We sell training equipment to tennis players and clubs under our own brand.
We need a portable ball launcher that watches the player and chooses its own shots, made for us under contract.

1. Volume: 8,000 a year.
2. It throws standard balls, 65.4 to 68.6 mm across and 56 to 59.4 g.
3. Ball speed up to 120 km/h. Topspin and backspin up to 4,000 rpm at 70 km/h.
4. From the middle of one baseline it covers the full singles width, 8.23 m, everywhere beyond the net (11.9 m away) without being moved. Elevation covers at least 20° to 40°. It can take a new aim between two balls.
5. Balls land within 1 m of the aimed spot at 24 m.
6. One ball every 2 s at the fastest, every 8 s at the slowest.
7. It holds 100 balls and feeds them without attention.
8. Four hours of ordinary play on one charge. The battery comes out by hand.
9. Packed for the car: no more than 450 x 300 x 500 mm, and 11.5 kg with its battery. One person carries it in one hand.
10. It works outdoors in sun and clay dust, though not in rain. Returned balls hit it at up to 100 km/h.
11. One control on the machine stops every drive, whatever the software is doing.
12. It shows the player a large digit or sign that can be read from 24 m.
13. The maker is a contract builder of plastic-bodied appliances. Its mould tools open straight, with side slides where needed, and have no collapsing cores. Assembly is by hand with ordinary drivers, and nothing may need shimming or fitting.

**Design reasoning**

**What one fast ball asks**

A 58 g ball at 33.3 m/s carries ½ × 0.058 × 33.3² = 32 J and kicks back with 0.058 × 33.3 = 1.9 N s. A hundred balls weigh 57 N. The handle is laid out for twice the machine's weight, 200 N. It and the battery bay that carries it must be strengthened to bear four times the 11.5 kg allowed, 450 N, so that a jerk can't break them. A returned ball at 100 km/h brings 22 J.

**Two wheels, one above the other**

A single wheel against a fixed plate rolls the ball at half its surface speed. It would need 67 m/s, or 13,000 rpm at 100 mm, and could spin the ball only one way. Two wheels side by side give sidespin. Two wheels one above the other give topspin and backspin by their difference in speed.

The wheels are 100 mm across, and 48.8 mm in radius at the tread's hollow, so 33.3 m/s is 6,520 rpm. I estimate that a shot takes 950 rpm off them, so they start at about 7,500. The motors are wound for 480 rpm/V: at the 18 V of a nearly empty pack they still turn 480 × 18 = 8,640 rpm unloaded, where 400 rpm/V would give only 7,200. The controller holds them to 8,000. An 80 mm wheel would need over 9,000.

The gap is 38 mm under a 67 mm ball. Contact lasts about 94 mm of travel, so the mean pull is 32 / 0.094 = 340 N, or 170 N a wheel. The squeeze peaks at an estimated 425 N; with a mean of half that, the tread needs a friction of 0.8. A wider gap would ask more than rubber gives.

**Turn the body, tilt the head**

I could turn and tilt the wheels inside a fixed body. But the head reaches some 190 mm behind its pivot, and 20° of turn would swing its rear corner to 190 × sin 20° + 47 × cos 20° = 109 mm from the middle. The body is about 114 mm in half width, so no room would remain for supports and electronics. Instead the head only tilts, 14° to 48°, and the whole body turns ±20° on a low base. The net's corner needs atan(4.115 / 11.9) = 19.1°. Battery and drives ride in the body, so no cable crosses the turning joint.

**Holding the gap**

With friction of 0.8, a shot loads each wheel with √(425² + 340²) = 545 N. Hung on its motor alone, the wheel would carry that load some 16 mm outside the motor's bearings. So each wheel also has a steel axle in a 10 x 22 x 6 bearing on the far plate. That bearing, 45 mm from the wheel's middle against 25 for the motor's, takes about 195 N of its 1,270 N static rating.

The motors stand on a 4 mm S355 plate. The other plate is 4 mm aluminium. Three spacers hold them 86 mm apart, since I expect the squeezed ball to spread to 84. The largest would reach 68.6 + 30.6 × 17 / 29 = 86.5 and rub, so the plates must stand wider apart. Countersunk screws centre the spacers, and the bearing caps float about 0.4 mm and settle on the axles before they are tightened, so nothing is shimmed.

The pitch axis runs through the middle of the gap, so a straight shot's recoil, up to 680 N, passes through it without turning the head. Each steel trunnion takes 340 N.

**Aiming**

Both axes use a worm gearmotor of 0.55 N m, whose 17-tooth pinion meshes with a sector of a 102-tooth wheel: 0.55 × 6 = 3.3 N m, rated 3. A spur gearmotor would need a brake; the worm holds by itself.

- Yaw: 150 N on PTFE glides at 105 mm, with friction of 0.1, asks 1.6 N m, and acceleration about 0.7.
- Pitch: a 3 kg head even 60 mm out of balance asks 1.8 N m.

At 36°/s the full 40° takes 1.1 s. Clutches slip at 9 N m, so a push on the body puts only 9 / 0.0765 = 118 N on a tooth. Magnetic sensors read each joint behind its clutch, so a slip is seen and corrected.

**A hopper that folds into the lid**

The hopper stands about 300 mm above the rim. Fixed walls would make the machine over 700 mm tall. One-piece side walls, folded flat, would each reach past the far side and make it some 360 mm wide, over the 300 allowed. So each of the four walls is two hinged panels, which fold under one another. Rubber sleeves on the pins give friction, and moulded stops take the balls' weight. The front wall carries the lamp display, 13 rows at 7.4 mm.

**One ball at a time**

A disc with four 72 mm pockets carries balls over a drop tube, which narrows from 76 to 73.4 mm. Two curved rails in a steep V then centre the ball on its way to the wheels. At 10 rpm the disc feeds a ball every 1.5 s. A full load drags on its glides with about 60 × 0.1 × 0.0925 = 0.6 N m. The motor gives 2.2, and up to 3 to break a jam. Balls bridge over the hopper's narrow throat, so two of the disc's ribs rise as blades, 37 mm at the crest.

**Materials and tools**

At 8,000 a year, moulds and press tools suit nearly every piece.

- Shells, panels, hopper: ASA, for the sun, 2.5 mm in the shells. Shells and panels draw off sideways.
- Front covers: smoked polycarbonate, for returned balls.
- Base pan, legs, deck, disc, sectors, handle: glass-filled nylon.
- Battery case, lid and bay: flame-retardant PC-ABS.
- Uprights: 2 mm galvanised steel, blanked and bent. The head's plates are blanked.
- Wheel hubs: die-cast aluminium, with EPDM treads moulded on.
- Trunnions, axles, bearing blocks, caps, spacers: turned.
- Pinions: sintered steel.

Motors, bearings, turntable ring, cameras, vision computer, drivers and cells are bought.

**Power, wiring and the stop**

The pack is 21.9 V and 7 Ah, 153.3 Wh. The wheel motors' 6 mm leads cross to the head in loops near the pitch axis. The display's lead crosses at its flap's hinge. The latching power button alone works the main switch: released, it cuts the drives off the pack and brakes the wheels. A resistor takes the braking energy, with a thermal fuse in series.

**Building and servicing it**

The deck takes the yaw drive, then the right upright. The finished head slides into its bearing, and the left upright closes over it. Bezel, battery bay and boards follow, then hopper floor, disc, upper shells and walls. Side panels and covers slide up behind the shells, so they come off for service while the shells stay on. The base and the chin piece go on last. Changing a wheel means taking off the base, the chin piece, the left cover and panel, and the guard or a spacer. The uprights and the pitch drive stay in place.

**Check against the brief**

- Volume: met by the moulds and press tools chosen, at about 32 machines a working day.
- Standard balls: met as far as the wheels; the narrowest passage before them is 72 mm. Missed between the plates, where the largest ball wants 86.5 mm and has 86.
- 120 km/h: to be tested. It needs 7,500 / 480 = 15.6 V, so a nearly empty pack (18 V) leaves 2.4 V for losses, which are small once the wheels are up to speed. At 400 rpm/V it would need 18.8 V and fall short. The faster winding gives a sixth less torque for the same current, so the wheels take 0.3 s to regain their speed, not 0.25. The smallest ball at its heaviest asks a friction of 33 / 0.091 / 2 / 200 = 0.9; if the treads don't give it, the gap must narrow.
- Spin: to be tested. It needs surface speeds of about 33 and 5 m/s, within the motors' range, if the treads grip.
- Court width and elevation: met, ±20° and 14° to 48°.
- New aim between balls: met, 1.1 s for full travel, and 1.1 × 21.9 / 18 = 1.3 s on a nearly empty pack, within the 2 s.
- Landing within 1 m: to be tested. Gear play of 0.24 mm is 0.18°, or 75 mm at 24 m.
- Ball interval: met, 1.7 s even at 18 V; for 8 s the disc turns more slowly.
- 100 balls: missed. The walls enclose 241 x 258 x 300 mm, about 70 balls at 0.26 litre each; with the funnel, about 75. The rest must be heaped. The largest balls take 0.26 × (68.6 / 67)³ = 0.28 litre each, so only about 70 of them fit. A folding collar must add 30 × 0.28 / (0.241 × 0.258) = 135 mm, and pack into the 52 mm of height to spare; a trial must show that 100 then fit under the lid.
- Feeding without attention: missed so far. I expect some loads to need a stir by hand. When two pockets in turn bring no ball, the controller turns the disc back half a turn and then on, up to three times; trials must show how often this is enough. A hand could follow the balls down to the wheels, so the hopper needs a lid that lets no hand in until every drive has stopped, even for loading. The nose slot, 74 mm wide inside its bezel, also lets a hand reach the wheels; a guard, or a sensor that stops them, must be worked out.
- Four hours: to be tested. At a mean of 37 W, cells of 3.5 Ah give 21.9 × 7 / 37 = 4.1 h, where cells of 3.35 Ah would give 3.97 h, just short of four. The mean is still to be tested. Cells that have lost a fifth with age last four hours only at 153.3 × 0.8 / 4 = 31 W, so the draw must fall to that or the pack grow.
- Battery out by hand: met; lift its catch and draw it out.
- Packed size and mass: to be checked once the changes listed at the end are drawn. The model has 392 x 271 x 448 mm and 10 kg, so they must share the 52 mm and 1.5 kg to spare.
- Carrying in one hand: missed so far. The handle and its bay are laid out for 200 N, and their walls, ribs and screws must be worked out for 450 N. The one handle is in the tail, so the machine hangs nose down, which is to be tested.
- Sun, dust and blows: missed so far, and the rest to be tested. The turning gap is narrow but unsealed, and needs a lip or brush. A returned ball can fold the open front wall inward, where only the balls behind and friction hold it, 0.5 N m at its foot and 0.3 N m at its middle, so both hinges need a catch.
- Stop: met by the button, which sits at the rear; there is no second one.
- Display: to be tested in sunlight. Its size is enough: 89 mm at 24 m is 13 minutes of arc, where a letter needs about 5.
- Mould tools: met, with straight pulls and slides.
- Assembly: missed in part. The joints locate themselves without shims, but bearings, clinch nuts, standoffs and hinge pins need a press, the hatch's inserts a hot iron, and the battery's lid an ultrasonic welder. The parts' makers fit all but the hinge pins. Magnets, grilles, foot pads, camera mask, display window, Hall switch, aerial and cell pack are glued. May the pins keep a hand press, and these their glue?

Two weak spots remain. In a strong spin shot the wheels' axles can push opposite ways, 135 mm apart, and twist the head for a few milliseconds with up to 340 × 0.135 = 46 N m, over the clutch's 9, so it may slip and be corrected before the next ball. How far the head turns while the ball is still in the gap must be worked out against the 1 m; a stiffer clutch would need stronger teeth. Recoil may also shift the machine by up to 3 mm a ball at full speed, or 0.3 m in 100, which needs a trial on each court surface and perhaps feet with more grip.

Still open before release:

- Not yet in the model below: the stronger handle and battery bay, the lid and the collar, the wider head, the front wall's catches, the gap's seal and the slot's guard.
- To be settled: the trials of the reversing disc, and the buyer's answers on the glue and on the pins, since a no to the pins would change the hinges' moulds.

design.py (build123d, millimetres) builds the pieces and their assembly, and ends with product, the parts list, where each made piece names the folder of its shop programs. Its other words: bodies: what moves as one, the first standing still; joins: how the copies of a body hold; joints: a tree, each at 0 in the pose drawn; after: joints that move first; holds_by: the pair that keeps a setting, or hand, or load; stops: copies that meet at the end of a range; couples: gears, screws, belts and cables; cables: drawn only; order: each copy with the way it comes from, and how far; show: about six seconds of the product at work; comes_out: pulls right out; in_place: wound, tied or threaded where it sits; limbs: a latch, tab or flap that bends as part of its piece; carries: the load of its use; yearly: how many are made in a year; spec: the ratings, loads, sizes and flows of such a product; turn: leaves its place by turning; drives: what moves each axis; tools: tool points with their payload. Part 1 of 5:

FILE: design.py
"""Tenniix tennis ball launcher. The slot looks toward -x; the hatch is on the left flank, -y."""

import functools
import math
from bisect import bisect

from build123d import *


# ---------------------------------------------------------------- moulding and fastening
WALL = 2.5
DRAFT = 1
RIB_DRAFT = 0.6
SEAM, PAD = 0.3, 0.5  # play between shells; height of a screw's seat
BIG_PILOT, BIG_CLEAR, BIG_BOSS = 2.8, 3.9, 7.5  # 3.5 thread-forming screws
SMALL_PILOT, SMALL_CLEAR, SMALL_BOSS = 2.3, 3.3, 6.4  # 2.9 thread-forming screws
HEAD_PILOT, HEAD_CLEAR, HEAD_BOSS = 4, 5.3, 9.6  # 4.8 thread-forming screws
M3_CLEAR, M4_CLEAR = 3.4, 4.5
INSERT_D, INSERT_L = 4, 6  # M3 heat-set insert
DRAG_CORD, DRAG_GAP = 1.5, 1.2  # an O-ring on each side of a leg, squeezed 20%, holds it by friction
PILOT_PLAY, LEAD_IN = 0.1, 0.4  # of a pilot or peg in its hole, on the diameter; chamfer at a mouth
BALL_D, BALL_SQUEEZE = 67, 29  # ITF tennis ball, 65.4 to 68.6; so squeezed it presses with 425 N, and the treads can pull it to 120 km/h

# ---------------------------------------------------------------- skin of the body
BODY_Z, RIM_Z = 31, 412
# Plan of one side at each height: (x, half width) from the nose round the flank to the tail.
PLANS = {
    20: [(-174, 0), (-173, 28), (-169, 56), (-160, 78), (-144, 96), (-124, 107), (-80, 114), (-5, 116), (60, 114), (105, 108), (148, 95), (181, 72), (199, 40), (205, 0)],
    55: [(-179, 0), (-178, 28), (-174, 56), (-163, 80), (-146, 98), (-124, 108), (-80, 114), (-5, 116), (60, 114), (105, 108), (148, 95), (181, 72), (199, 40), (205, 0)],
    150: [(-178, 0), (-177, 28), (-173, 54), (-162, 78), (-145, 96), (-122, 107), (-80, 113), (-5, 114), (60, 112), (105, 106), (145, 93), (176, 70), (192, 39), (198, 0)],
    256: [(-176, 0), (-175, 27), (-171, 52), (-160, 75), (-143, 93), (-120, 105), (-80, 112), (-5, 113), (60, 110), (105, 103), (142, 91), (171, 68), (186, 38), (191, 0)],
    300: [(-173, 0), (-172, 26), (-168, 50), (-157, 72), (-140, 91), (-117, 104), (-78, 113), (-5, 115), (58, 111), (103, 102), (140, 90), (170, 67), (184, 37), (189, 0)],
    330: [(-168, 0), (-167, 25), (-162, 48), (-152, 70), (-135, 90), (-113, 104), (-76, 115), (-8, 119), (56, 113), (101, 100), (138, 89), (169, 66), (183, 37), (188, 0)],
    360: [(-159, 0), (-158, 25), (-154, 47), (-144, 69), (-128, 89), (-108, 104), (-74, 117), (-12, 122), (54, 116), (98, 99), (134, 87), (165, 64), (179, 36), (184, 0)],
    380: [(-150, 0), (-149, 25), (-146, 47), (-136, 69), (-122, 89), (-104, 105), (-73, 118), (-14, 123), (52, 118), (92, 101), (124, 84), (152, 61), (168, 34), (174, 0)],
    393: [(-135, 0), (-134, 25), (-132, 47), (-126, 69), (-117, 89), (-102, 106), (-72, 119), (-15, 124), (48, 119), (84, 104), (108, 83), (130, 58), (145, 32), (152, 0)],
    403: [(-135, 0), (-134, 25), (-132, 47), (-126, 70), (-117, 90), (-102, 107), (-72, 120), (-16, 124), (43, 120), (74, 107), (92, 88), (105, 63), (112, 33), (115, 0)],
    412: [(-138, 0), (-137, 25), (-135, 48), (-129, 71), (-118, 91), (-102, 108), (-72, 120), (-16, 124), (40, 120), (70, 108), (87, 91), (98, 66), (103, 34), (105, 0)],
    420: [(-139, 0), (-138, 25), (-136, 48), (-130, 71), (-119, 91), (-102, 108), (-72, 120), (-16, 124), (40, 120), (70, 108), (87, 91), (98, 66), (103, 34), (105, 0)],
}
STATIONS = [-8, 0, 27, 53, 77, 101, 125, 165, 235, 298, 341, 376, 413, 445, 481, 489]  # run along a plan, for its spline
SECTIONS = [20, *range(37, 340, 18), 356, 368, 377, 384, 389, 393, 396, 399, 402, 405, 408, 412, 420]
PAST = 8  # the skin runs this far past the middle plane

# Outlines seen from the side: (x, z, corner radius).
UPPER_SEAM = [(-195, 253), (-70, 272, 18), (-29, 311, 22), (140, 343, 60), (225, 343)]
COVER_SEAM = [(-75, 300), (-75, 111, 14), (-47, 79, 12), (94, 79, 7), (94, 10)]
HATCH = [(-65, 194, 11), (-65, 121, 10), (-35, 90, 8), (91, 90, 11), (91, 194, 11)]
HATCH_SCREWS = [(-57, 185), (83, 185)]
HATCH_VENT = dict(x=18, foot=37, slot=19, z=(152, 187, 193.5), crest=121, gap=(114.6, 118.4))
HATCH_SINK = 5  # from the skin to the panel's screw tabs
SCOOP = [(-68, 196, 14), (-30, 196, 0), (150, 170, 10), (150, 352, 10), (-27, 303, 24), (-68, 262, 22)]
SCOOP_DRAFT = 20
# Sections of the scoop: x, half width of its floor, and the heights of rim, floor, floor and rim.
SCOOP_SECTIONS = [(-75, 112, 180, 188, 285, 296), (-45, 103, 190, 201, 292, 303), (-12, 94.5, 191, 228, 294, 310), (20, 95.5, 191, 240, 284, 317), (70, 102, 188, 240, 282, 328), (155, 113, 180, 236, 284, 342)]
GRILLE = [(-54, 206, 9), (-38, 204, 9), (-12, 230, 8), (-12, 291, 7), (-23, 293, 7), (-54, 263, 10)]
GRILLE_PITCH, GRILLE_HOLE = (7, 5), 3
GRIP = [(-31, 362, 10), (33, 362, 10), (52, 410, 5), (-50, 410, 5)]
GRIP_FLOOR = [(118, 362), (125, 405)]  # (half width, z)
GRIP_LAND, GRIP_LAND_DEEP = [(-26, 371, 6), (28, 371, 6), (38, 397, 3), (-36, 397, 3)], 0.6
RIM_STEP, RIM_NOTCH = (-65, 47, 1), (9, 7)  # the raised stretch of the rim: from, to, height; width and depth of the notch beside each lug
NOTCH = [(138, 148, 22), (235, 35, 5), (235, 410, 5), (138, 241, 22)]
NOTCH_Y, NOTCH_BEVEL = 72, 42
LABEL_LAND = [(40, 70, 5), (70, 94, 10), (70, 184, 10), (40, 222, 5)]  # (half width, z): the raised land beside the slot
SLOT = [(-49, 66, 24), (49, 66, 24), (49, 327, 28), (-49, 327, 28)]  # (y, z)
BEZEL_FACE, BEZEL_DEEP = (12, 5), 13.5  # width and depth of its slope; depth in all
POD = [(-45, 336, 9), (45, 336, 9), (52, 391, 4), (-52, 391, 4)]  # (y, z)
CAMERA_Z, LENS_Y = 365, 13.5
CAMERA_WINDOW = [(-32, 349, 7), (32, 349, 7), (29, 381, 7), (-29, 381, 7)]
CAMERA_FACE = (-163, 8)  # x, and lean
POD_SCREW, POD_BOSS = (-140, 44), (10, 386.2)  # x, y; diameter and top of the collar round each screw
POD_LIP, POD_LIP_T, POD_LIP_BREAK = 4.5, 2.6, (36, 369)  # the pod lies in a rebate of the shells, which stops short of its screws at this y and z
COVER_LINE = (58, 0.8, 0.3, -58)  # a fine line round the foot of each cover: z, width, depth, x of its rear end
CHIN = [(-52, 20, 2), (52, 20, 2), (58, 33, 6), (43, 55, 8), (-43, 55, 8), (-58, 33, 6)]  # (y, z)
CHIN_PROFILE = [(170, 18), (181, 30), (182, 37), (181, 57)]  # (radius about the yaw axis, z)
TIE_SCREW = (127, 350)  # x, z: joins the upper shells
HANDLE = [(-66, 321, 8), (66, 321, 8), (66, 373, 8), (-66, 373, 8)]  # (y, z)
FLANK_SCREW = (-83, 250)  # x, z: under the front cover, through a tongue into the upright
GRILLE_WINDOW = [(-49, 225, 3), (-25, 225, 3), (-17, 233, 3), (-17, 287, 2), (-22, 287, 2), (-49, 261, 4)]
BATTERY_GAP = (68.6, 136, 283)  # half width and heights of the opening in the notch
# Tongues of the side panel behind its neighbours: (x0, x1, z0, z1).
FLANK_TONGUE = (FLANK_SCREW[0] - 8, -72.5, FLANK_SCREW[1] - 8, FLANK_SCREW[1] + 8)
TONGUES = [FLANK_TONGUE, *((-83, -72.5, z - 4, z + 4) for z in (132, 192)), *((x - 4, x + 4, z - 3, z + 4) for x, z in ((-10, 314), (50, 326))), (10, 20, 72, 81.5), (10, 20, 87.5, 97)]
COVER_TONGUE = (-92, -84, 265.5, 273.5)
HATCH_TOES = [(x - 5, x + 5, 86.5, 95) for x in (-10, 60)]
SHELL_DROP = 5.5  # covers and panels slide down so far, and are then free of the upper shells

# ---------------------------------------------------------------- base
PAN_FLOOR, PAN_WALL = 9.4, 2.8
PAN_STAGES = [(PAN_FLOOR, 15, 151), (14, 4, 160), (29, 0, 173.5)]  # z, how far inside the body's plan, radius that clears the chin
FOOT_AT, FOOT_D, FOOT_H = (150, 108), 17, 5
LEG_ANGLE, LEG_REACH, LEG_LENGTH, LEG_W = 52, 45, 60, 33
LEG_AXIS_Z, LEG_TOP, LEG_R, LEG_BEVEL = 11.4, 17, 5.4, 1.5
LEG_PIN_D, LEG_PIN_L = 4, 50
LEG_KEEPER = (-4.8, 24)  # along and across the leg
PIN_PLAY = 0.2
RING_OUT, RING_IN, RING_H, RING_STEP = 120, 70, 8.5, 1.5  # turntable ring
RING_OUT_PCD, RING_IN_PCD = 110, 80
GLIDE_R, GLIDE_ANGLES, GLIDE_D, GLIDE_T, GLIDE_PLAY = 105, (40, 140, 220, 320), 12, 3, 0.2  # lie in pockets, and carry the loaded deck
RING_PEG_D = 4  # clocks the outer ring, so that its screws find their holes
YAW_RANGE = 20
YAW_POST_R, YAW_POST_D, YAW_STOP = 90, 14, 21  # a post of the pan ends the yaw in a slot of the deck, before the gears do

# ---------------------------------------------------------------- gears and gearmotors
MODULE, PINION_TEETH, SECTOR_TEETH, SECTOR_CUT = 1.5, 17, 102, 16
BACKLASH, GEAR_W, PINION_W = 0.24, 8, 9
GEAR_RATIO = SECTOR_TEETH / PINION_TEETH
GEAR_CENTRES = MODULE * (PINION_TEETH + SECTOR_TEETH) / 2
SECTOR_WEB, SECTOR_SCREW_R, SECTOR_SCREW_ANGLE, SECTOR_STOP = 4, 68, 18, 3.5
SECTOR_PEG_D, SECTOR_PEG_L, SECTOR_PEG_ANGLE = 4, 3, 27
SHAFT_D, SHAFT_FLAT, SHAFT_L, PINION_END = 6, 5.5, 13, 1.5  # D-shaft of a 370-size worm gearmotor
GEARMOTOR_HOLES, GEARMOTOR_BOSS = [(x, y) for x in (-9, 24) for y in (-9, 9)], 8
MAGNET_D, MAGNET_H, HALL_D = 6, 3, 6
# Yaw and pitch each have an absolute angle sensor on the joint's own axis, behind the clutch. Heights are from the sensor's seat.
ANGLE_MAGNET_H, ANGLE_MAGNET_Z, ANGLE_POCKET, ANGLE_GAP = 2.5, -0.3, 0.8, 1
ANGLE_D, ANGLE_H, ANGLE_SCREW_R, ANGLE_TURN, ANGLE_BOSS = 24, 8, 26, 150, 3.4

# ---------------------------------------------------------------- chassis
DECK_Z, DECK_T, DECK_RIM, DECK_BOSS_Z, DECK_PILOT_H = 36.5, 3, 47, 51, 3.6
RING_Z = DECK_Z - RING_STEP - RING_H
WHEEL_WINDOW = (-128, -62, 27)
COVER_LEDGES, PANEL_LEDGES = [(-140, 76), (-32, 102), (84, 96)], [(122, 88), (178, 48)]
CHIN_SCREW, BEZEL_SCREW = (-144, 21), (-148, 50)
SHEET, BEND_R = 2, 2
UPRIGHT_Y, UPRIGHT_FRONT, UPRIGHT_REAR, UPRIGHT_TOP = 57.5, -110, 108, 306
TAB_W, TAB_SCREW_Y, TAB_END_Y = 22, 73, 82
FOOT_TABS, TOP_TABS, REAR_TABS, FRONT_TAB = (-92, 86), (-40, 60), (128, 284), 284
BEARING_D, BEARING_OUT, BEARING_W, BEARING_TIGHT = 10, 22, 6, 0.01  # 6900, in a seat bored to M6
BLOCK_D, BLOCK_H, BLOCK_BORE, BLOCK_PILOT, BLOCK_SCREW_R = 46, 5, 19, 26, 19
BLOCK_SHOULDER, BLOCK_END = -1.5, -3  # from the upright's inner face: the bearing lies partly within the pilot
FAN_AT, FAN_SIZE, FAN_HOLES = (-35, 255), 40, 32
BOARD_AT, BOARD_SIZE, BOARD_HOLES, BOARD_T, STANDOFF = (22, 124), (140, 100), (130, 90), 1.6, 8
# Sockets on the main board: x, y, turn.
SOCKETS = {
    "battery": (-62, 20, 90), "vision": (-63, -2, 90), "ball": (-63, -16, 90), "speaker": (-63, -28, 90), "display": (63, 32, 90), "brake": (23.5, 26, 0), "aerial": (60, -14, 0),
    "charge": (-54, 44, 0), "button": (-44, 44, 0), "upper signal": (-32, 44, 0), "upper power": (-17, 44, 0), "lower power": (-2, 44, 0), "lower signal": (13, 44, 0), "fan": (25, 44, 0), "feed motor": (39, 44, 0), "feed home": (53, 44, 0),
    "yaw motor": (-48, -44, 0), "pitch motor": (-30, -44, 0), "pitch angle": (-14, -44, 0), "yaw angle": (0, -44, 0),
}
BRAKE_PEGS, BRAKE_PEG_D = (12.34, -1.6), 3  # the two pegs of the brake's Mega-Fit socket: their spacing, and y from the socket
DRIVERS_AT, DRIVER_HOLES = [(14, 232), (58, 232)], 66
RESISTOR_AT, RESISTOR_SIZE, RESISTOR_HOLES = (14, 285), (50, 29, 16), (39.7, 21.4)  # aluminium-housed, 50 W
CUT_OFF_X, CUT_OFF_W, CUT_OFF_CLIP = (-8, 12), 5, 0.5  # a thermal fuse lies against the resistor's side, clipped under its screw
EYE_AT, EYE_HOLES = (70, 240), 24
CABLE_EYE, CABLE_EYE_D = (-80, 202), 32
HARNESS_X, HARNESS_Y, HARNESS_D, CLAMP_WALL, CLAMP_FOOT = 126, 45, 12, 1.2, 2.4  # the leads that cross the tail, and their clamps
# The last window of each side lets a key reach the upper wheel's screws, or its motor's; the axle comes out through the left one.
UPRIGHT_WINDOWS = {"left": [(-95, -30, 76, 128), (-14, 86, 76, 124), (46, 72, 142, 210), (-62, -10, 182, 230)], "right": [(-98, -58, 76, 128), (-28, 72, 94, 154), (-54, -18, 189, 227)]}
VISION_AT, VISION_SIZE, VISION_HOLES, VISION_Y = (HATCH_VENT["x"], 152), (100, 70), (92, 62), 95.5
# A blower drives 0.7 l/s up through the computer's fins, between ribs of the hatch and out of its slot: 10 W then warm the sink by 20 K.
SINK_W, SINK_Z, SINK_BASE, SINK_FINS, SINK_FIN = 40, (142, 190), 5, 16, (0.8, 9.4)
BLOWER_SIZE, BLOWER_T, BLOWER_EAR, DUCT_RIB, DUCT_PLAY = 40, 10, (24, 14, 2), 1.7, 0.6
BLOWER_AT, DUCT_Y = (VISION_AT[0], SINK_Z[0] - 0.5 - BLOWER_SIZE / 2), VISION_Y + SINK_BASE

# ---------------------------------------------------------------- head, about the gap between the wheels: x back along the shot, z toward the upper wheel
PITCH_AT, ELEVATION, ELEVATION_RANGE = (-81.5, 157.5), 40, (14, 48)
WHEEL_D, WHEEL_W, WHEEL_GAP, TREAD_HOLLOW = 100, 45, BALL_D - BALL_SQUEEZE, 1.2
NIP_GIVE = 0.2  # the ball springs the wheels so far apart
WHEEL_Z = (WHEEL_D + WHEEL_GAP - NIP_GIVE) / 2 - TREAD_HOLLOW
HUB_D, HUB_WALL, HUB_WEB = 88, 3, 3.5
PLATE_Y, PLATE_T = 43, 4  # the squeezed ball spreads to 84 between the plates
PLATE = [(-16, -97, 20), (62, -85, 12), (84, -44, 30), (146, 0, 40), (179, 66, 20), (168, 98, 10), (20, 97, 30), (-68, 100, 9), (-68, 77, 9), (-24, 43, 20), (-24, -15, 8), (-61, -42, 9), (-42, -74, 8)]
PINION_ROOM, WHEEL_HOLE = 15.8, 40  # half width of the pinion's slot; the hub's screws come out through the sector plate
MOTOR_D, MOTOR_L, MOTOR_PCD, MOTOR_PILOT, MOTOR_SPIGOT, SPIGOT_L = 50, 35, 30, 12, 10, 5.5  # a wheel slides off its motor between the plates
# Each wheel's axle runs in a 6900 bearing on the sector plate, which takes about 200 N of a shot's 545 N, and the moment off the motor
AXLE_D, AXLE_FLANGE, AXLE_T, AXLE_FLOAT = 16, 39, 3, 0.5
CAP_D, CAP_T, CAP_SCREW_R, CAP_FLOAT = 56, 3, 24.5, 0.5  # the cap finds its place on the axle before its screws are tightened
SPACERS, SPACER_D = [(59, -60), (-58, 88), (144, 17)], 10
TRUNNION_FLANGE, TRUNNION_T, TRUNNION_PCD, TRUNNION_PILOT, TRUNNION_SHOULDER = 28, 4, 20, 8, 13
CHUTE_CENTRE, CHUTE_PATH, CHUTE_AIM, CHUTE_HALF = (21, 106), 108.5, -41.5, 39  # the arc of the ball's centre: shallow, so that a dead ball still reaches the wheels
CHUTE_VEE, CHUTE_GAP, CHUTE_T, CHUTE_BOSS_R, CHUTE_BOSSES = 48, 36, 2.6, 133, (-29, 0, 29)  # two rails form a steep V, which a falling ball meets on both sides: it is centred and keeps its run
LEAD_D, LEAD_RISE = 6, 4.4  # a motor's lead of three 0.75 mm2 phases and five sensor cores, and its height over the plate
SECTOR_AIM = sum(ELEVATION_RANGE) / 2
GUARD_IN, GUARD_OUT, GUARD_CHEEK, BEAK_W = 57.8, 62, (26, 29), 22
GUARD_ARC, GUARD_POCKETS, GUARD_POCKET_ARC = (152, 190), (158, 169, 180), 7.5  # angles about the lower wheel
GUARD_SPINE, GUARD_POCKET_DEEP = 8, 2.2
BEAK = [(58, 188, 0), (61.9, 188, 0), (66, 203, 3), (62, 206, 2), (58, 204, 3), (60, 198, 0)]  # (radius, angle, corner radius)
BEAK_HOLE, BEAK_HOLE_D = (61.9, 202.3), 3
GUARD_BOSSES = [(51, 157), (33, 178)]  # (radius, angle)

# ---------------------------------------------------------------- feeder
DISC_X, DISC_D, DISC_TOP, POCKET_R, POCKET_D = 10, 195, 358, 58, 72
# Two of the disc's four ribs rise to blades, which break a bridge of balls. The crest passes under the folded walls, the shoulder under the separator
BLADE_CREST, BLADE_SHOULDER, BLADE_STEP, BLADE_T = (55, 37), (75, 28), 6, 3  # (radius, height over the disc)
WELL_R, WELL_Z, WELL_TOP = 100, 320, 352
FUNNEL, FLANGE_Z = (-4, 116, 104), 379.5  # x, half length, half width
TUBE_D, TUBE_END, TUBE_DRAFT = 76, 258, 1.2
THRUST_T = 1.6
INDEX_R, INDEX_ANGLE = 84, 135
UPPER_LEDGES = [(-92, 90), (68, 95)]
DISC_GLIDE_R, DISC_GLIDE_ANGLES, DISC_GLIDE_RISE = 92.5, (35, 90, 150, 210, 270, 325), 1.5  # the loaded disc's rim rides on these
SEPARATOR_Z, SEPARATOR_SCREW = 392, (76, 86)
SEPARATOR_D, SEPARATOR_WIRE, SEPARATOR_FREE = 8, 1, 160  # a spring stretched across the drop: it lifts off a ball that rides on another, and gives way to one that is caught
KEY_GAPS = (0, 4, 8, 12)  # the gaps of the driving pinion in which the disc's keys sit
AERIAL_AT, AERIAL_SIZE, AERIAL_BLADE = (-120, 60), (14, 34, 0.8), (18, 40, 2.2)  # the aerial stands behind the nose, 40 above the steel
DISPLAY_WAY, DISPLAY_NOTCH = (-127, 25), (8, 13)  # the notch lets the lead's plug through

# ---------------------------------------------------------------- battery
BAY_X, BAY_TOP = 117, 341
BATTERY_X, BATTERY_Y, BATTERY_Z, BATTERY_SPLIT = (120, 165), 66, (140, 271), 150
CATCH_X, CATCH_END, CATCH_W, CATCH_LIFT, BARB, BAY_PLAY = 153, 169, 20, 6, 2.6, 0.4
CONTACT_Y, CONTACT_W, CONTACT_H, CONTACT_HOLES, CONTACT_SEAT = 56.5, 11, 22, 35, 112
SOCKET_DEEP, SOCKET_FLANGE, CONTACT_GAP = 6.5, 2, 0.3  # the socket lies between the case's wall and a cradle on the lid
CELL_D, CELL_L, CELL_PITCH = 18.5, 65.3, 19  # 18650 cells at their largest, in holder frames
PACK_H, PACK_PLAY = 67, 0.5  # over the frames' lips, strips and insulators; the ribs' shoulders stand clear of it, so that the weld closes
HOLDER_INSET, HOLDER_H, CASE_RIB_Y, BAY_PAD_Y = 3.7, 7.5, (-36, 0, 36), 32  # the cells' two frames are shut in by the lid and by the case's ribs
HANDLE_BACK, HANDLE_POCKET, HANDLE_SCREW, HANDLE_PEG = 146, (42, 326, 350), (36, 333), 9
HANDLE_BAR, HANDLE_CELLS, HANDLE_SILL = (168, 369, 7), 5, 346  # front, top and radius of the bar; the fingers curl up behind it, over the pocket's back wall
PANEL_X, PANEL_Z, PANEL_T, PANEL_WELL, BUTTON_Y, JACK_Y = 164, 358, 2, 16, -54, 54

# ---------------------------------------------------------------- hopper walls: x from the hinge along the flap, z outward
FLAP_T, FLAP_GAP, HINGE_GAP = 4, 0.5, 0.5
# Each hinge has two pins. A pin's knurl holds it in one eye; its plain shank turns freely in the other, and in a rubber sleeve behind that.
# The sleeve, squeezed 16%, gives the friction: 0.5 N m at a flap and 0.3 N m at a leaf, for 1.5 MPa on its seat
PIN_D, PIN_L, KNURL_L = {"end": 3, "side": 4, "leaf": 3}, {"end": 26, "side": 24, "leaf": 30}, {"end": 4, "side": 9, "leaf": 13}
KNURL_RISE, EYE_PLAY = 0.08, 0.25  # on the diameter; the knurl's crests stand 0.2 over the shank, and pass a running eye
SLEEVE_L, SLEEVE_WALL, SLEEVE_TIGHT = {"end": 12, "side": 7, "leaf": 7}, 1.5, 0.5  # as sold; its bore is so much under the pin
SLEEVE_SEAT = {kind: (d + 2.3, round(1.3 * SLEEVE_L[kind], 1)) for kind, d in PIN_D.items()}  # bore and depth: the squeezed sleeve grows longer
KNUCKLE_R, KNUCKLE_Y, KNUCKLE_W = FLAP_T + FLAP_GAP / 2, 82, 16
SLAT_PITCH, SLAT_GAP = 11, 4
HOPPER_X, END_LENGTH, SIDE_LENGTH = -16, 152, 160
FRONT_HINGE, REAR_HINGE, SIDE_HINGE = (-129, 421), (97, 419), (126, 414)
POST_Y, POST_R, POST_KNEE, POST_FOOT, EAR_W = (54, 77), 5.3, {-1: 1, 1: 6}, {-1: 18, 1: 12}, 4.4
STOP_Y = 65  # from here to the post's end, a pad on the open flap bears on the post
FRONT_UNDER, REAR_UNDER, SIDE_UNDER = 8.5, 6.5, 3  # underside of each flap above its hinge
FRONT_EDGE, FRONT_TOP = 15.5, 24
FRONT_PLAN = [(END_LENGTH, 84, 3), (121, 112, 8), (14, 112, 8), (RIM_Z - FRONT_HINGE[1], 83, 5)]
FRONT_CREST = [(129, 57, 9), (118, 69, 9), (12, 69, 9), (2, 57, 9)]
DISPLAY_X, DISPLAY_WINDOW, DISPLAY_WINDOW_T = 65.5, (117, 128, 14), 1.5
DISPLAY_BOARD, DISPLAY_HOLES, DISPLAY_BOARD_Z = (116, 142), (88, 132), 12.5
LED_COUNT, LED_PITCH = (13, 16), 7.4
REAR_PLAN = [(END_LENGTH, 96, 3), (134, 112, 8), (16, 112, 8), (RIM_Z - REAR_HINGE[1], 83, 4)]
WING_Y, WING_T, WING_LEAN = 117, 3.6, 29
WING_RIM, WING_SINK, WING_RIBS = 1.8, 0.8, (1 / 3, 2 / 3)  # the inner face is sunk within a rim, between two ribs
FRONT_WING = [(7, 0), (20, 22, 3), (57, 22, 3), (69, 0)]  # (x, run up the wing)
REAR_WING = [(7, 0), (8, 22, 3), (45, 22, 3), (72, 0)]
LEAF_TIP = {"front": 1, "rear": 2}  # x; it swings over the folded side flaps
SIDE_HALF, SIDE_KNUCKLE_R, SIDE_KNUCKLE_W, LUG_W = 100, 7, 14, 10
SIDE_HEEL, SIDE_OPEN, HEEL_LEDGE = (9.5, 2), 92.5, 11
# Each arm of a side flap is a channel, whose two ribs run out under the flap: a full hopper gives under 4 MPa, and 30 N at the wall's top 30 MPa
ARM_KNEE, ARM_END, ARM_RIB, ARM_ROOT, ARM_NOTCH = (14, -4), 58, 3, 2.8, 4
FLAP_REST = (-108, 62, 8)  # x, y, diameter


# ================================================================ sketching aids
def polar(r, angle, centre=(0, 0)):
    return centre[0] + r * math.cos(math.radians(angle)), centre[1] + r * math.sin(math.radians(angle))


def box(u0, u1, v0, v1, r=0):
    return [(u0, v0, r), (u1, v0, r), (u1, v1, r), (u0, v1, r)]


def both_sides(half):
    """Corners given for +v, continued back along their mirror image."""
    return [*half, *((u, -v, *r) for u, v, *r in reversed(half))]


def arc_slot(r, half, a0, a1):
    """Corners of a slot with round ends, along the radius r from one angle to another."""
    bow = lambda at: (*polar(at / math.cos(math.radians(a1 - a0) / 2), (a0 + a1) / 2), 0.99 * at)
    end = lambda at, a, way: (*polar(half, a + 90 * way, polar(at, a)), half - 0.1)
    return [end(r - half, a0, -1), end(r + half, a0, -1), bow(r + half), end(r + half, a1, 1), end(r - half, a1, 1), bow(r - half)]


def inset(corners, by):
    """The same outline, further in."""
    at = [Vector(*c[:2]) for c in corners]
    turn = math.copysign(1, sum(a.cross(b).Z for a, b in zip(at, at[1:] + at[:1])))
    out = []
    for k, c in enumerate(corners):
        a, b = (at[k] - at[k - 1]).normalized(), (at[(k + 1) % len(at)] - at[k]).normalized()
        shift = Vector(-a.Y - b.Y, a.X + b.X) * (turn * by / (1 + a.dot(b)))
        r = c[2] if len(c) > 2 else 0
        out.append((at[k].X + shift.X, at[k].Y + shift.Y, r and max(r - by * turn * math.copysign(1, a.cross(b).Z), 0.3)))
    return out


def outline(corners, plane=Plane.XY):
    """A face through corners (u, v) or (u, v, radius)."""
    at, runs = [Vector(*c[:2]) for c in corners], []
    for k, c in enumerate(corners):
        a, b = (at[k - 1] - at[k]).normalized(), (at[(k + 1) % len(at)] - at[k]).normalized()
        r, half = c[2] if len(c) > 2 else 0, math.radians(a.get_angle(b)) / 2
        runs.append([at[k] + a * (r / math.tan(half)), at[k] + (a + b).normalized() * (r / math.sin(half) - r), at[k] + b * (r / math.tan(half))] if r else [at[k]])
    edges = []
    for run, after in zip(runs, runs[1:] + runs[:1]):
        edges += [Edge.make_three_point_arc(*run)] if len(run) > 1 else []
        edges += [Edge.make_line(run[-1], after[0])] if (after[0] - run[-1]).length > 1e-6 else []
    return Face(Wire(edges)).moved(plane.location)


def prism(corners, plane, depth, draft=0.0):
    """The outline extruded along the plane's normal, narrowing by the draft."""
    if not draft:
        return Solid.extrude(outline(corners, plane), plane.z_dir * depth)
    far = outline(inset(corners, abs(depth) * math.tan(math.radians(draft))), plane.offset(depth))
    return Solid.make_loft([outline(corners, plane).outer_wire(), far.outer_wire()], ruled=True)


def post(at, way, d, length, draft=0.0):
    """A boss, pin or hole that starts at d across and narrows by the draft."""
    plane = Plane(at, z_dir=way)
    return Solid.make_cone(d / 2, d / 2 - length * math.tan(math.radians(draft)), length, plane) if draft else Solid.make_cylinder(d / 2, length, plane)


def peg(at, way, d, length):
    """A locating peg with a lead-in."""
    return turned([(0, 0), (d / 2, 0), (d / 2, length - 2 * LEAD_IN), (d / 2 - LEAD_IN, length), (0, length)], Plane(at, z_dir=way))


def eye(mouth, out, d, length, reach=0.5, draft=0.0):
    """A level hole with a lead-in: it runs in from its mouth, and is cleared for reach outside. With draft, d holds halfway along."""
    taper = length / 2 * math.tan(math.radians(draft))
    return turned([(0, -length), (d / 2 - taper, -length), (d / 2 + taper, -LEAD_IN), (d / 2 + LEAD_IN, 0), (d / 2 + LEAD_IN, reach), (0, reach)], Plane(mouth, x_dir=Vector(out).cross(Vector(UP)), z_dir=out))


def spindle(corners, plane, up, down, draft=RIB_DRAFT):
    """The outline extruded both ways from its plane, narrowing toward each end."""
    lean = math.tan(math.radians(draft))
    return Solid.make_loft([outline(inset(corners, abs(h) * lean), plane.offset(h)).outer_wire() for h in (-down, 0, up)], ruled=True)


def rib(a, b, z0, z1, thick=1.8):
    """An upright rib from a to b."""
    run = Vector(*b) - Vector(*a)
    return prism(box(0, run.length, -thick / 2, thick / 2), Plane((*a, z0), x_dir=run, z_dir=UP), z1 - z0, RIB_DRAFT)


def sides(points):
    """Points (x, half width) on the left and on the right."""
    return [(x, way * y) for x, y in points for way in (-1, 1)]


def grid(centre, size):
    return [(centre[0] + i * size[0] / 2, centre[1] + j * size[1] / 2) for i in (-1, 1) for j in (-1, 1)]


def turned(profile, plane=Plane.XY):
    """Corners (r, z) revolved about the plane's normal."""
    return Solid.revolve(outline(profile, Plane.XZ), 360, Axis.Z).moved(plane.location)


def level(z):
    return Plane.XY.offset(z)


def flank(half_width):
    """The (x, z) plane on the left side; its normal points outward."""
    return Plane.XZ.offset(half_width)


def across(x):
    """The (y, z) plane at x; its normal points to the rear."""
    return Plane.YZ.offset(x)


UP, DOWN, LEFT, RIGHT, FORE, AFT = (0, 0, 1), (0, 0, -1), (0, -1, 0), (0, 1, 0), (-1, 0, 0), (1, 0, 0)
CUT, KEEP = Mode.SUBTRACT, Mode.INTERSECT


# ================================================================ the skin
def eased(xs, values, x):
    """A curve through the values that never overshoots them."""
    rates = [(b - a) / (q - p) for a, b, p, q in zip(values, values[1:], xs, xs[1:])]
    slopes = [rates[0], *(2 * p * q / (p + q) if p * q > 0 else 0 for p, q in zip(rates, rates[1:])), rates[-1]]
    k = min(max(bisect(xs, x) - 1, 0), len(xs) - 2)
    h = xs[k + 1] - xs[k]
    t = (x - xs[k]) / h
    return (1 + 2 * t) * (1 - t) ** 2 * values[k] + t * (1 - t) ** 2 * h * slopes[k] + t * t * (3 - 2 * t) * values[k + 1] + t * t * (t - 1) * h * slopes[k + 1]


def plan(z):
    """The points of the left side's plan at any height."""
    return [Vector(*(way * eased(list(PLANS), [row[k][i] for row in PLANS.values()], z) for i, way in ((0, 1), (1, -1))), z) for k in range(len(PLANS[RIM_Z]))]


@functools.cache
def plan_curve(z, depth=0.0):
    """The plan as a spline, depth under the skin. It meets the middle plane at a slant, for draft."""
    row = plan(z)
    points = [row[0] + Vector(-0.15, PAST), *row, row[-1] + Vector(0.5, PAST)]
    if depth:
        face = plan_curve(z)
        climb = [b - a for a, b in zip(plan(z - 1.5), plan(z + 1.5))]
        climb = [climb[0], *climb, climb[-1]] if SECTIONS[0] < z < SECTIONS[-1] else [Vector(UP)] * len(points)
        points = [p - face.tangent_at(p).cross(up).normalized() * depth for p, up in zip(points, climb)]
        points[0], points[-1] = (Vector(p.X, PAST, p.Z) for p in (points[0], points[-1]))
    return Edge.make_spline(points, parameters=STATIONS)


def on_skin(z, x=None, y=None):
    """The half width at x, or the x of the nose at y."""
    points = plan_curve(z).positions([k / 120 for k in range(121)])
    pairs = [(p.X, -p.Y) for p in points[4:-4]] if y is None else [(-p.Y, p.X) for p in points[:22]]
    return eased(*zip(*pairs), x if y is None else abs(y))


@functools.cache
def hull(depth=0.0):
    """The left half of the body, smooth, depth under the skin."""
    steps = [a + (b - a) * k / 2 for a, b in zip(STATIONS, STATIONS[1:]) for k in (0, 1)] + STATIONS[-1:]
    curves = [Edge.make_spline([plan_curve(z, depth).geom_adaptor().Value(s).Coord() for s in steps], parameters=steps) for z in SECTIONS]
    return Solid.make_loft([Wire([c, Edge.make_line(c @ 1, c @ 0)]) for c in curves])


def scoop_floor(depth):
    """All that lies outside the scoop's floor, depth under it."""
    sections = []
    for x, w, z0, z1, z2, z3 in SCOOP_SECTIONS:
        rim, blend = -119, (z1 - z0) * 0.7
        sections.append(outline([(-135, z0 - 20), (rim + depth, z0 - 1.2 * depth), (depth - w, z1 - depth / 3, blend + depth), (depth - w, z2 + depth / 3, (z3 - z2) * 0.7 + depth), (rim + depth, z3 + 1.2 * depth), (-135, z3 + 20)], across(x)))
    return Solid.make_loft([s.outer_wire() for s in sections])


def scoop(depth):
    """The hollow in the flank: it falls behind the grille and runs out toward the rear."""
    return prism(inset(SCOOP, -depth * 1.1), flank(120), -34, SCOOP_DRAFT) & scoop_floor(depth)


def grip(depth):
    """The finger hollow under the side flap, with a sunk land in its floor."""
    (w0, z0), (w1, z1) = GRIP_FLOOR
    floor = lambda by: prism([(by - w0 + (w1 - w0) / 4, z0 - (z1 - z0) / 4), (by - w1 - (w1 - w0) / 4, z1 + (z1 - z0) / 4), (-135, z1 + 15), (-135, z0 - 15)], across(-70), 140)
    hollow = prism(inset(GRIP, -depth * 1.2), flank(126), -14, 32) & floor(depth)
    return hollow if depth else hollow + (prism(GRIP_LAND, flank(126), -14, 3) & floor(GRIP_LAND_DEEP))


def notch(depth):
    """The bevelled notch for the battery."""
    edge = inset(NOTCH, -depth)
    lean = 80 * math.tan(math.radians(DRAFT))
    y = NOTCH_Y - depth * math.tan(math.radians(NOTCH_BEVEL / 2))
    stages = [(inset(edge, lean), -PAST - 2), (edge, y), (inset(edge, -45 * math.tan(math.radians(NOTCH_BEVEL))), y + 45)]
    return Solid.make_loft([outline(c, flank(w)).outer_wire() for c, w in stages], ruled=True)


def label_land(depth):
    """The flat of the nose, carried on beside the slot."""
    face = Plane((-177 + depth, -40, 0), x_dir=(0.12, -1, 0), z_dir=(-1, -0.12, 0))
    return prism(inset([(w - 40, z, r) for w, z, r in LABEL_LAND], 7 + depth * 0.3), face, -12, -52)


def vent_hood(depth):
    """The hood over the hatch's air slot."""
    x, foot, (z0, z1, z2), crest = (HATCH_VENT[k] for k in ("x", "foot", "z", "crest"))
    stages = [(foot + 9, z2 + 1.5, 5, 108), (foot - 17, z2 - 4, 3, 123)]
    walls = Solid.make_loft([outline(box(x - half + 2 * depth, x + half - 2 * depth, z0 - 30, top - depth, r - depth / 2), flank(w)).outer_wire() for half, top, r, w in stages], ruled=True)
    return walls & prism([(depth - 109, z0 - 20), (depth - crest - 4, z1 + 20), (-100, z1 + 20), (-100, z0 - 20)], across(x - 50), 100)


@functools.cache
def skin(zone, depth=0.0):
    """The left half of the body with the hollows that lie in one shell."""
    if zone == "cover":
        return hull(depth) + label_land(depth)
    if zone == "hatch":
        return hull(depth) + vent_hood(depth)
    return hull(depth) - ([grip(depth)] if zone == "upper" else [scoop(depth), notch(depth)])


def region(corners):
    """All of the left side that lies within an outline seen from the side."""
    return prism(corners, flank(SEAM / 3), 150)


def opening(corners, x, depth):
    """An opening in the nose or tail, seen along x."""
    return prism(corners, across(x), depth)


def cored(corners, x, depth):
    """An opening between two shells, with draft toward their seam."""
    middle, drafted = sum(c[1] for c in corners) / len(corners), []
    for a, b in zip(corners, corners[1:] + corners[:1]):
        drafted += [a] + [(0, a[1] + math.copysign(a[0] * math.tan(math.radians(RIB_DRAFT)), a[1] - middle))] * (a[0] * b[0] < 0)
    return opening(drafted, x, depth)  # a slight peak at the seam


ABOVE_SEAM = [*UPPER_SEAM, (225, RIM_Z), (RIM_STEP[1] + 2, RIM_Z), (RIM_STEP[1], RIM_Z + RIM_STEP[2]), (RIM_STEP[0], RIM_Z + RIM_STEP[2]), (RIM_STEP[0] - 2, RIM_Z), (-195, RIM_Z)]
BEFORE_SEAM = [*COVER_SEAM, (-195, 10), (-195, 300)]
LOWER = [*UPPER_SEAM, (225, BODY_Z), (-195, BODY_Z)]


# ================================================================ base
def ring_of_plan(z, by, reach=1000.0):
    """The body's plan all round, by further in, and no further than reach from the yaw axis at the nose."""
    curve, half = plan_curve(BODY_Z), []
    for p in plan(BODY_Z):
        q = p - curve.tangent_at(p).cross(Vector(UP)) * by
        fit = min(1, reach / math.hypot(q.X, q.Y)) if q.X < 0 else 1
        half.append(Vector(q.X * fit, q.Y * fit * bool(p.Y), z))
    return Wire([Edge.make_spline(half + [Vector(p.X, -p.Y, z) for p in half[-2:0:-1]], periodic=True, parameters=STATIONS[1:-1] + [2 * STATIONS[-2] - s for s in STATIONS[-3:0:-1]])])


def dish(depth=0.0):
    """The outside of the base pan, or what lies depth within it."""
    (z0, *floor), (z1, *knee), (z2, *rim) = PAN_STAGES
    stages = [(z0 + depth, floor[0] + depth * 0.3, floor[1] - depth * 0.3), (z1 + depth * 0.75, knee[0] + depth * 0.9, knee[1] - depth * 0.6), (z2 + depth / 10, rim[0] + depth, rim[1] - depth * 1.2)]
    return Solid.make_loft([ring_of_plan(*s) for s in stages], ruled=True)


def leg_place(fore, side):
    """A leg's hinge: x runs out along the leg, y along the pin."""
    x, y = polar(-LEG_REACH, LEG_ANGLE, FOOT_AT)
    run = polar(1, LEG_ANGLE)
    return Plane((fore * x, side * y, LEG_AXIS_Z), x_dir=(fore * run[0], side * run[1], 0), z_dir=UP).location


LEG_PLACES = [leg_place(fore, side) for fore in (-1, 1) for side in (-1, 1)]
RING_OUT_SCREWS = [polar(RING_OUT_PCD / 2, 45 + 90 * k) for k in range(4)]
RING_IN_SCREWS = [polar(RING_IN_PCD / 2, 45 + 90 * k) for k in range(4)]
SECTOR_SEAT = UPRIGHT_Y + SHEET - PLATE_Y - PLATE_T  # from a gearmotor's face to its sector's foot
YAW_SECTOR_Z = DECK_Z + DECK_T - SECTOR_SEAT
YAW_SECTOR_SCREWS, YAW_SECTOR_PEGS = ([polar(SECTOR_SCREW_R, 90 + way * angle) for way in (-1, 1)] for angle in (SECTOR_SCREW_ANGLE, SECTOR_PEG_ANGLE))
RING_PEG, YAW_POST, YAW_MAGNET_Z = (RING_OUT_PCD / 2, 0), (0, -YAW_POST_R), DECK_Z + DECK_T + ANGLE_MAGNET_Z
GLIDES, GLIDE_Z = [polar(GLIDE_R, a) for a in GLIDE_ANGLES], DECK_Z - GLIDE_PLAY - GLIDE_T


def leg_tunnel(depth=0.0):
    """The room for one leg, out or flipped under, grown by depth."""
    half, roof = LEG_W / 2 + DRAG_GAP - 0.2 + depth, LEG_TOP - LEG_AXIS_Z + depth
    return prism(box(-LEG_LENGTH - 1.5 - depth, LEG_LENGTH, -half, half, 6 + depth), level(roof), -roof - 4, -DRAFT)

def make_base_pan():
    under, seat, slot, pocket = PAN_FLOOR - LEG_AXIS_Z, PAN_FLOOR + 1, (LEG_PIN_D + PIN_PLAY) / 2, GLIDE_T - 1.2
    ring, post_top = (RING_OUT + PILOT_PLAY) / 2, DECK_Z + DECK_T + 2
    lug = [(ring, seat), (ring + 7, seat), (ring + 3, RING_Z + 3), (ring + 1, RING_Z + 3), (ring, RING_Z + 1.5)]
    with BuildPart() as fittings:
        with Locations(LEG_PLACES):
            add(leg_tunnel(PAN_WALL))
            add(prism(box(-4.5, 4.5, -LEG_PIN_L / 2 - 3, LEG_PIN_L / 2 + 3, 2), level(under), 6.5, DRAFT))
            add([post((LEG_KEEPER[0], way * LEG_KEEPER[1], under), UP, BIG_BOSS, 15, RIB_DRAFT) for way in (-1, 1)])
        add([post((*at, seat), UP, 14.5, RING_Z - seat, DRAFT) for at in RING_OUT_SCREWS])
        add(turned([(RING_OUT_PCD / 2 - 1.2, seat), (RING_OUT_PCD / 2 + 1.2, seat), (RING_OUT_PCD / 2 + 0.9, RING_Z - 1), (RING_OUT_PCD / 2 - 0.9, RING_Z - 1)]))
        add([post((*at, seat), UP, SMALL_BOSS + 0.6, YAW_SECTOR_Z - seat, RIB_DRAFT) for at in YAW_SECTOR_SCREWS])
        add([post((*at, seat), UP, SECTOR_PEG_D + 4, YAW_SECTOR_Z - seat, RIB_DRAFT) for at in YAW_SECTOR_PEGS])
        add([post((*RING_PEG, RING_Z - 0.5), DOWN, RING_PEG_D, RING_Z - 0.5 - seat, -RIB_DRAFT), peg((*RING_PEG, RING_Z - 0.5), UP, RING_PEG_D, 5)])
        with PolarLocations(0, 4, 45):  # four lugs centre the ring
            add(prism(lug, flank(2), -4) & prism(box(ring - 1, ring + 9, -1.3, 1.3), level(seat), RING_Z + 3 - seat, RIB_DRAFT))
        add(prism([(-34, seat), (34, seat), (YAW_POST_D / 2, DECK_Z - 3), (-YAW_POST_D / 2, DECK_Z - 3)], flank(YAW_POST_R + 2), -4) & rib((-36, -YAW_POST_R), (36, -YAW_POST_R), seat, DECK_Z, 2.3))
        add([rib(polar(RING_OUT_PCD / 2, a), polar(215, a), seat, LEG_TOP + 2, 2) for a in (0, 65, 90, 115, 180, 245, 270, 295, *GLIDE_ANGLES)])
        add([rib(polar(RING_OUT_PCD / 2, a), polar(-RING_OUT_PCD / 2, a), seat, LEG_TOP + 1, 2) for a in (22.5, 112.5)])
        add(dish(PAN_WALL / 2), mode=KEEP)
    with BuildPart() as pan:
        add(dish())
        add(dish(PAN_WALL), mode=CUT)
        add(fittings.part)
        add([post((*at, GLIDE_Z + pocket), DOWN, GLIDE_D + 3, GLIDE_Z + pocket - seat, -RIB_DRAFT) for at in GLIDES])
        add([post((*YAW_POST, post_top - 3), DOWN, YAW_POST_D, post_top - 3 - seat, -RIB_DRAFT), post((*YAW_POST, post_top - 3), UP, YAW_POST_D, 3, 15)])
        add(post((*YAW_POST, PAN_FLOOR), UP, YAW_POST_D - 2 * WALL + 0.4, post_top - WALL - PAN_FLOOR, DRAFT), mode=CUT)
        add(post((0, 0, YAW_MAGNET_Z + ANGLE_POCKET), DOWN, MAGNET_D + 3, YAW_MAGNET_Z + ANGLE_POCKET - seat, -RIB_DRAFT))  # carries the yaw sensor's magnet
        add([post((0, 0, YAW_MAGNET_Z), UP, MAGNET_D + 0.1, ANGLE_POCKET), post((0, 0, PAN_FLOOR), UP, MAGNET_D - 1, YAW_MAGNET_Z - WALL - PAN_FLOOR, RIB_DRAFT)], mode=CUT)
        add([post((*at, GLIDE_Z), UP, GLIDE_D + 0.2, pocket, -RIB_DRAFT) for at in GLIDES] + [post((*at, PAN_FLOOR), UP, GLIDE_D - 1.5, GLIDE_Z - WALL - PAN_FLOOR, DRAFT) for at in GLIDES], mode=CUT)
        with Locations(LEG_PLACES):
            add(leg_tunnel(), mode=CUT)
            add(post((-LEG_REACH, 0, 0), UP, FOOT_D + 4, 12, DRAFT), mode=CUT)  # the pad of a stowed leg
            add(prism([(-slot, -4), (slot, -4), (slot, LEG_PIN_D / 2, 1.9), (-slot, LEG_PIN_D / 2, 1.9)], flank(LEG_PIN_L / 2 + 0.2), -LEG_PIN_L - 0.4), mode=CUT)
            add([post((LEG_KEEPER[0], way * LEG_KEEPER[1], under), UP, BIG_PILOT, 13.2, RIB_DRAFT) for way in (-1, 1)], mode=CUT)
        add([post((*at, PAN_FLOOR), UP, 9.5, RING_Z - 3 - PAN_FLOOR, DRAFT) for at in RING_OUT_SCREWS], mode=CUT)
        add([post((*at, RING_Z), DOWN, M4_CLEAR, 4) for at in RING_OUT_SCREWS], mode=CUT)
        add([post((*at, YAW_SECTOR_Z), DOWN, SMALL_PILOT, 10.5, RIB_DRAFT) for at in YAW_SECTOR_SCREWS], mode=CUT)
        add([post((*at, YAW_SECTOR_Z), DOWN, SECTOR_PEG_D + PILOT_PLAY + 0.06, 12, RIB_DRAFT) for at in YAW_SECTOR_PEGS], mode=CUT)
        add([post((*at, PAN_FLOOR), UP, 8, PAN_WALL + 1) for at in sides([CHIN_SCREW])], mode=CUT)  # a driver reaches the chin's screws
    return pan.part


def make_leg():
    top, half = LEG_TOP - LEG_AXIS_Z, LEG_W / 2
    shape = both_sides([(LEG_LENGTH, half - 0.5, 8), (-LEG_R - 2, half, 1)])
    with BuildPart() as leg:
        with BuildSketch(Plane.XZ):
            with BuildLine():
                Polyline((0, LEG_R), (8, top), (LEG_LENGTH - 9, top), (LEG_LENGTH + 1, top - 2.5), (LEG_LENGTH + 1, -LEG_R), (0, -LEG_R))
                ThreePointArc((0, -LEG_R), (-LEG_R, 0), (0, LEG_R))
            make_face()
        extrude(amount=LEG_W, both=True)
        loft([outline(inset(shape, by), level(z)) for by, z in ((0.22, -LEG_R - 1), (0, 0), (0.15, top - LEG_BEVEL), (LEG_BEVEL + 1.15, top + 1))], ruled=True, mode=KEEP)
        add(prism(box(LEG_R - 0.5, LEG_LENGTH - 4.5, 3 - half, half - 3, 4), level(-LEG_R), LEG_R + top - 3.2, DRAFT), mode=CUT)
        add(post((LEG_REACH, 0, top - 2), DOWN, FOOT_D + 0.4, top - 2 + LEG_AXIS_Z - FOOT_H, DRAFT))
        add([rib((LEG_R - 1, y), (LEG_REACH - 5, y), top - 2, 0.5 - LEG_R, 2.4) for y in (-5, 5)])
        add(post((LEG_REACH, 0, FOOT_H - LEG_AXIS_Z), UP, FOOT_D - 6, LEG_AXIS_Z - FOOT_H + top - 3.2, DRAFT), mode=CUT)
        add(prism([(-7.5, -LEG_R - 1), (7.5, -LEG_R - 1), (5, 1.5, 2), (-5, 1.5, 2)], across(LEG_LENGTH - 1.5), 3), mode=CUT)  # nail notch
        with Locations(Plane.XZ):
            Cylinder((LEG_PIN_D + PIN_PLAY) / 2, LEG_W + 2, mode=CUT)
    return leg.part


# ================================================================ gears
def tooth_line(teeth, first, count):
    """Involute teeth of 20 degrees, as edges from the gap before the first to the gap after the last."""
    pitch_r = MODULE * teeth / 2
    base, tip, root = pitch_r * math.cos(math.radians(20)), pitch_r + MODULE, pitch_r - 1.25 * MODULE
    involute = lambda r: math.degrees(math.tan(a := math.acos(min(base / r, 1))) - a)
    half = lambda r: 90 / teeth - math.degrees(BACKLASH / 4 / pitch_r) + involute(pitch_r) - involute(r)
    start, edges = max(base, root), []
    for k in range(count):
        mid = first + k * 360 / teeth
        up, down = ([polar(r, mid + way * half(r)) for r in (start, (start + tip) / 2, tip)] for way in (-1, 1))
        foot = [[polar(root, mid + way * half(root))] if base > root else [] for way in (-1, 1)]
        before, after = [polar(root, mid - 180 / teeth), *foot[0], up[0]], [down[0], *foot[1], polar(root, mid + 180 / teeth)]
        edges += [*(Edge.make_line(a, b) for a, b in zip(before, before[1:])), Edge.make_three_point_arc(*up), Edge.make_line(up[2], down[2]), Edge.make_three_point_arc(*down[::-1]), *(Edge.make_line(a, b) for a, b in zip(after, after[1:]))]
    return edges


def band(r0, r1, a0, a1, plane=Plane.XY):
    """A face between two radii and two angles."""
    inner, outer = ([polar(r, a) for a in (a0, (a0 + a1) / 2, a1)] for r in (r0, r1))
    return Face(Wire([Edge.make_three_point_arc(*inner), Edge.make_line(inner[2], outer[2]), Edge.make_three_point_arc(*outer[::-1]), Edge.make_line(outer[0], inner[0])])).moved(plane.location)


def d_bore(z0, z1, play=0.04):
    """The hole for a gearmotor's D-shaft; the flat looks toward +x."""
    return post((0, 0, z0), UP, SHAFT_D + play, z1 - z0) & prism(box(-4, SHAFT_FLAT - SHAFT_D / 2 + play / 2, -4, 4), level(z0), z1 - z0)


def make_sector():
    span, inner, top = SECTOR_CUT * 180 / SECTOR_TEETH, SECTOR_SCREW_R - 6, GEAR_W
    teeth = tooth_line(SECTOR_TEETH, 180 / SECTOR_TEETH - span, SECTOR_CUT)
    tip, end = MODULE * (SECTOR_TEETH + 2) / 2, span + SECTOR_STOP
    stops = [[root, polar(tip, way * (span + 0.6)), polar(tip, way * end), polar(inner, way * end)] for root, way in ((teeth[-1] @ 1, 1), (teeth[0] @ 0, -1))]  # the pinion can't run off
    back = [*(Edge.make_line(a, b) for stop in stops for a, b in zip(stop, stop[1:])), Edge.make_three_point_arc(stops[0][-1], (inner, 0), stops[1][-1])]
    with BuildPart() as sector:
        extrude(Face(Wire(teeth + back)), GEAR_W, dir=UP)
        add(turned([(tip - 2.5, top + 0.1), (tip + 0.5, top - 1.1), (tip + 0.5, top + 0.1)]), mode=CUT)  # leads the pinion in
        for a0, a1 in ((1, end - 2.2), (2.2 - end, -1)):
            extrude(band(SECTOR_SCREW_R - 3.6, SECTOR_SCREW_R + 3.6, a0, a1, level(top)), GEAR_W - SECTOR_WEB, dir=DOWN, mode=CUT)
        with PolarLocations(SECTOR_SCREW_R, 2, -SECTOR_SCREW_ANGLE, 4 * SECTOR_SCREW_ANGLE):
            add(post((0, 0, 0), UP, M3_CLEAR, top), mode=CUT)
        with PolarLocations(SECTOR_SCREW_R, 2, -SECTOR_PEG_ANGLE, 4 * SECTOR_PEG_ANGLE):
            add(peg((0, 0, 0), DOWN, SECTOR_PEG_D, SECTOR_PEG_L))
    return sector.part


PINION_TOP, PINION_FOOT, PINION_HUB = SHAFT_L + PINION_END, WALL + THRUST_T, 12


def make_pinion():
    """Built where it sits on the shaft, whose root is the origin."""
    with BuildPart() as pinion:
        extrude(Face(Wire(tooth_line(PINION_TEETH, 0, PINION_TEETH))).moved(level(PINION_TOP).location), PINION_W, dir=DOWN)
        add(post((0, 0, PINION_FOOT), UP, PINION_HUB, PINION_TOP - PINION_FOOT))
        add([d_bore(0, SHAFT_L), post((0, 0, SHAFT_L), UP, M3_CLEAR, PINION_END)], mode=CUT)
        chamfer(pinion.faces().sort_by(Axis.Z)[0].inner_wires()[0].edges(), 0.4)
    return pinion.part


# ================================================================ chassis
YAW_MOTOR = Plane((0, GEAR_CENTRES, DECK_Z + DECK_T), x_dir=AFT, z_dir=DOWN)
PITCH_MOTOR = Plane((PITCH_AT[0] + GEAR_CENTRES, -UPRIGHT_Y - SHEET, PITCH_AT[1]), x_dir=UP, z_dir=RIGHT)
FEED_MOTOR = Plane((DISC_X, 0, WELL_Z - WALL), x_dir=FORE, z_dir=UP)
UPRIGHT_FEET = sides([(x, TAB_SCREW_Y) for x in FOOT_TABS])
UPRIGHT_HEADS = sides([(x, TAB_SCREW_Y) for x in TOP_TABS])
BLOCK_HOLES = [polar(BLOCK_SCREW_R, a) for a in (0, 120, 240)]
BLOCK_SCREWS = [(PITCH_AT[0] + x, PITCH_AT[1] + z) for x, z in BLOCK_HOLES]
YAW_SENSOR_SCREWS, PITCH_SENSOR_SCREWS = ([polar(way * ANGLE_SCREW_R, turn, at) for way in (-1, 1)] for turn, at in ((0, (0, 0)), (ANGLE_TURN, PITCH_AT)))
DRIVER_SCREWS = [(x, z + way * DRIVER_HOLES / 2) for x, z in DRIVERS_AT for way in (-1, 1)]
RESISTOR_SCREWS = grid(RESISTOR_AT, RESISTOR_HOLES)[::3]


def clamp_reach(d):
    """From a cable clamp's eye to its screw."""
    return d / 2 + CLAMP_WALL + 5


HARNESS_SCREWS = sides([(HARNESS_X + clamp_reach(HARNESS_D), HARNESS_Y)])


def motor_holes(plane):
    return [plane.from_local_coords(at) for at in GEARMOTOR_HOLES]
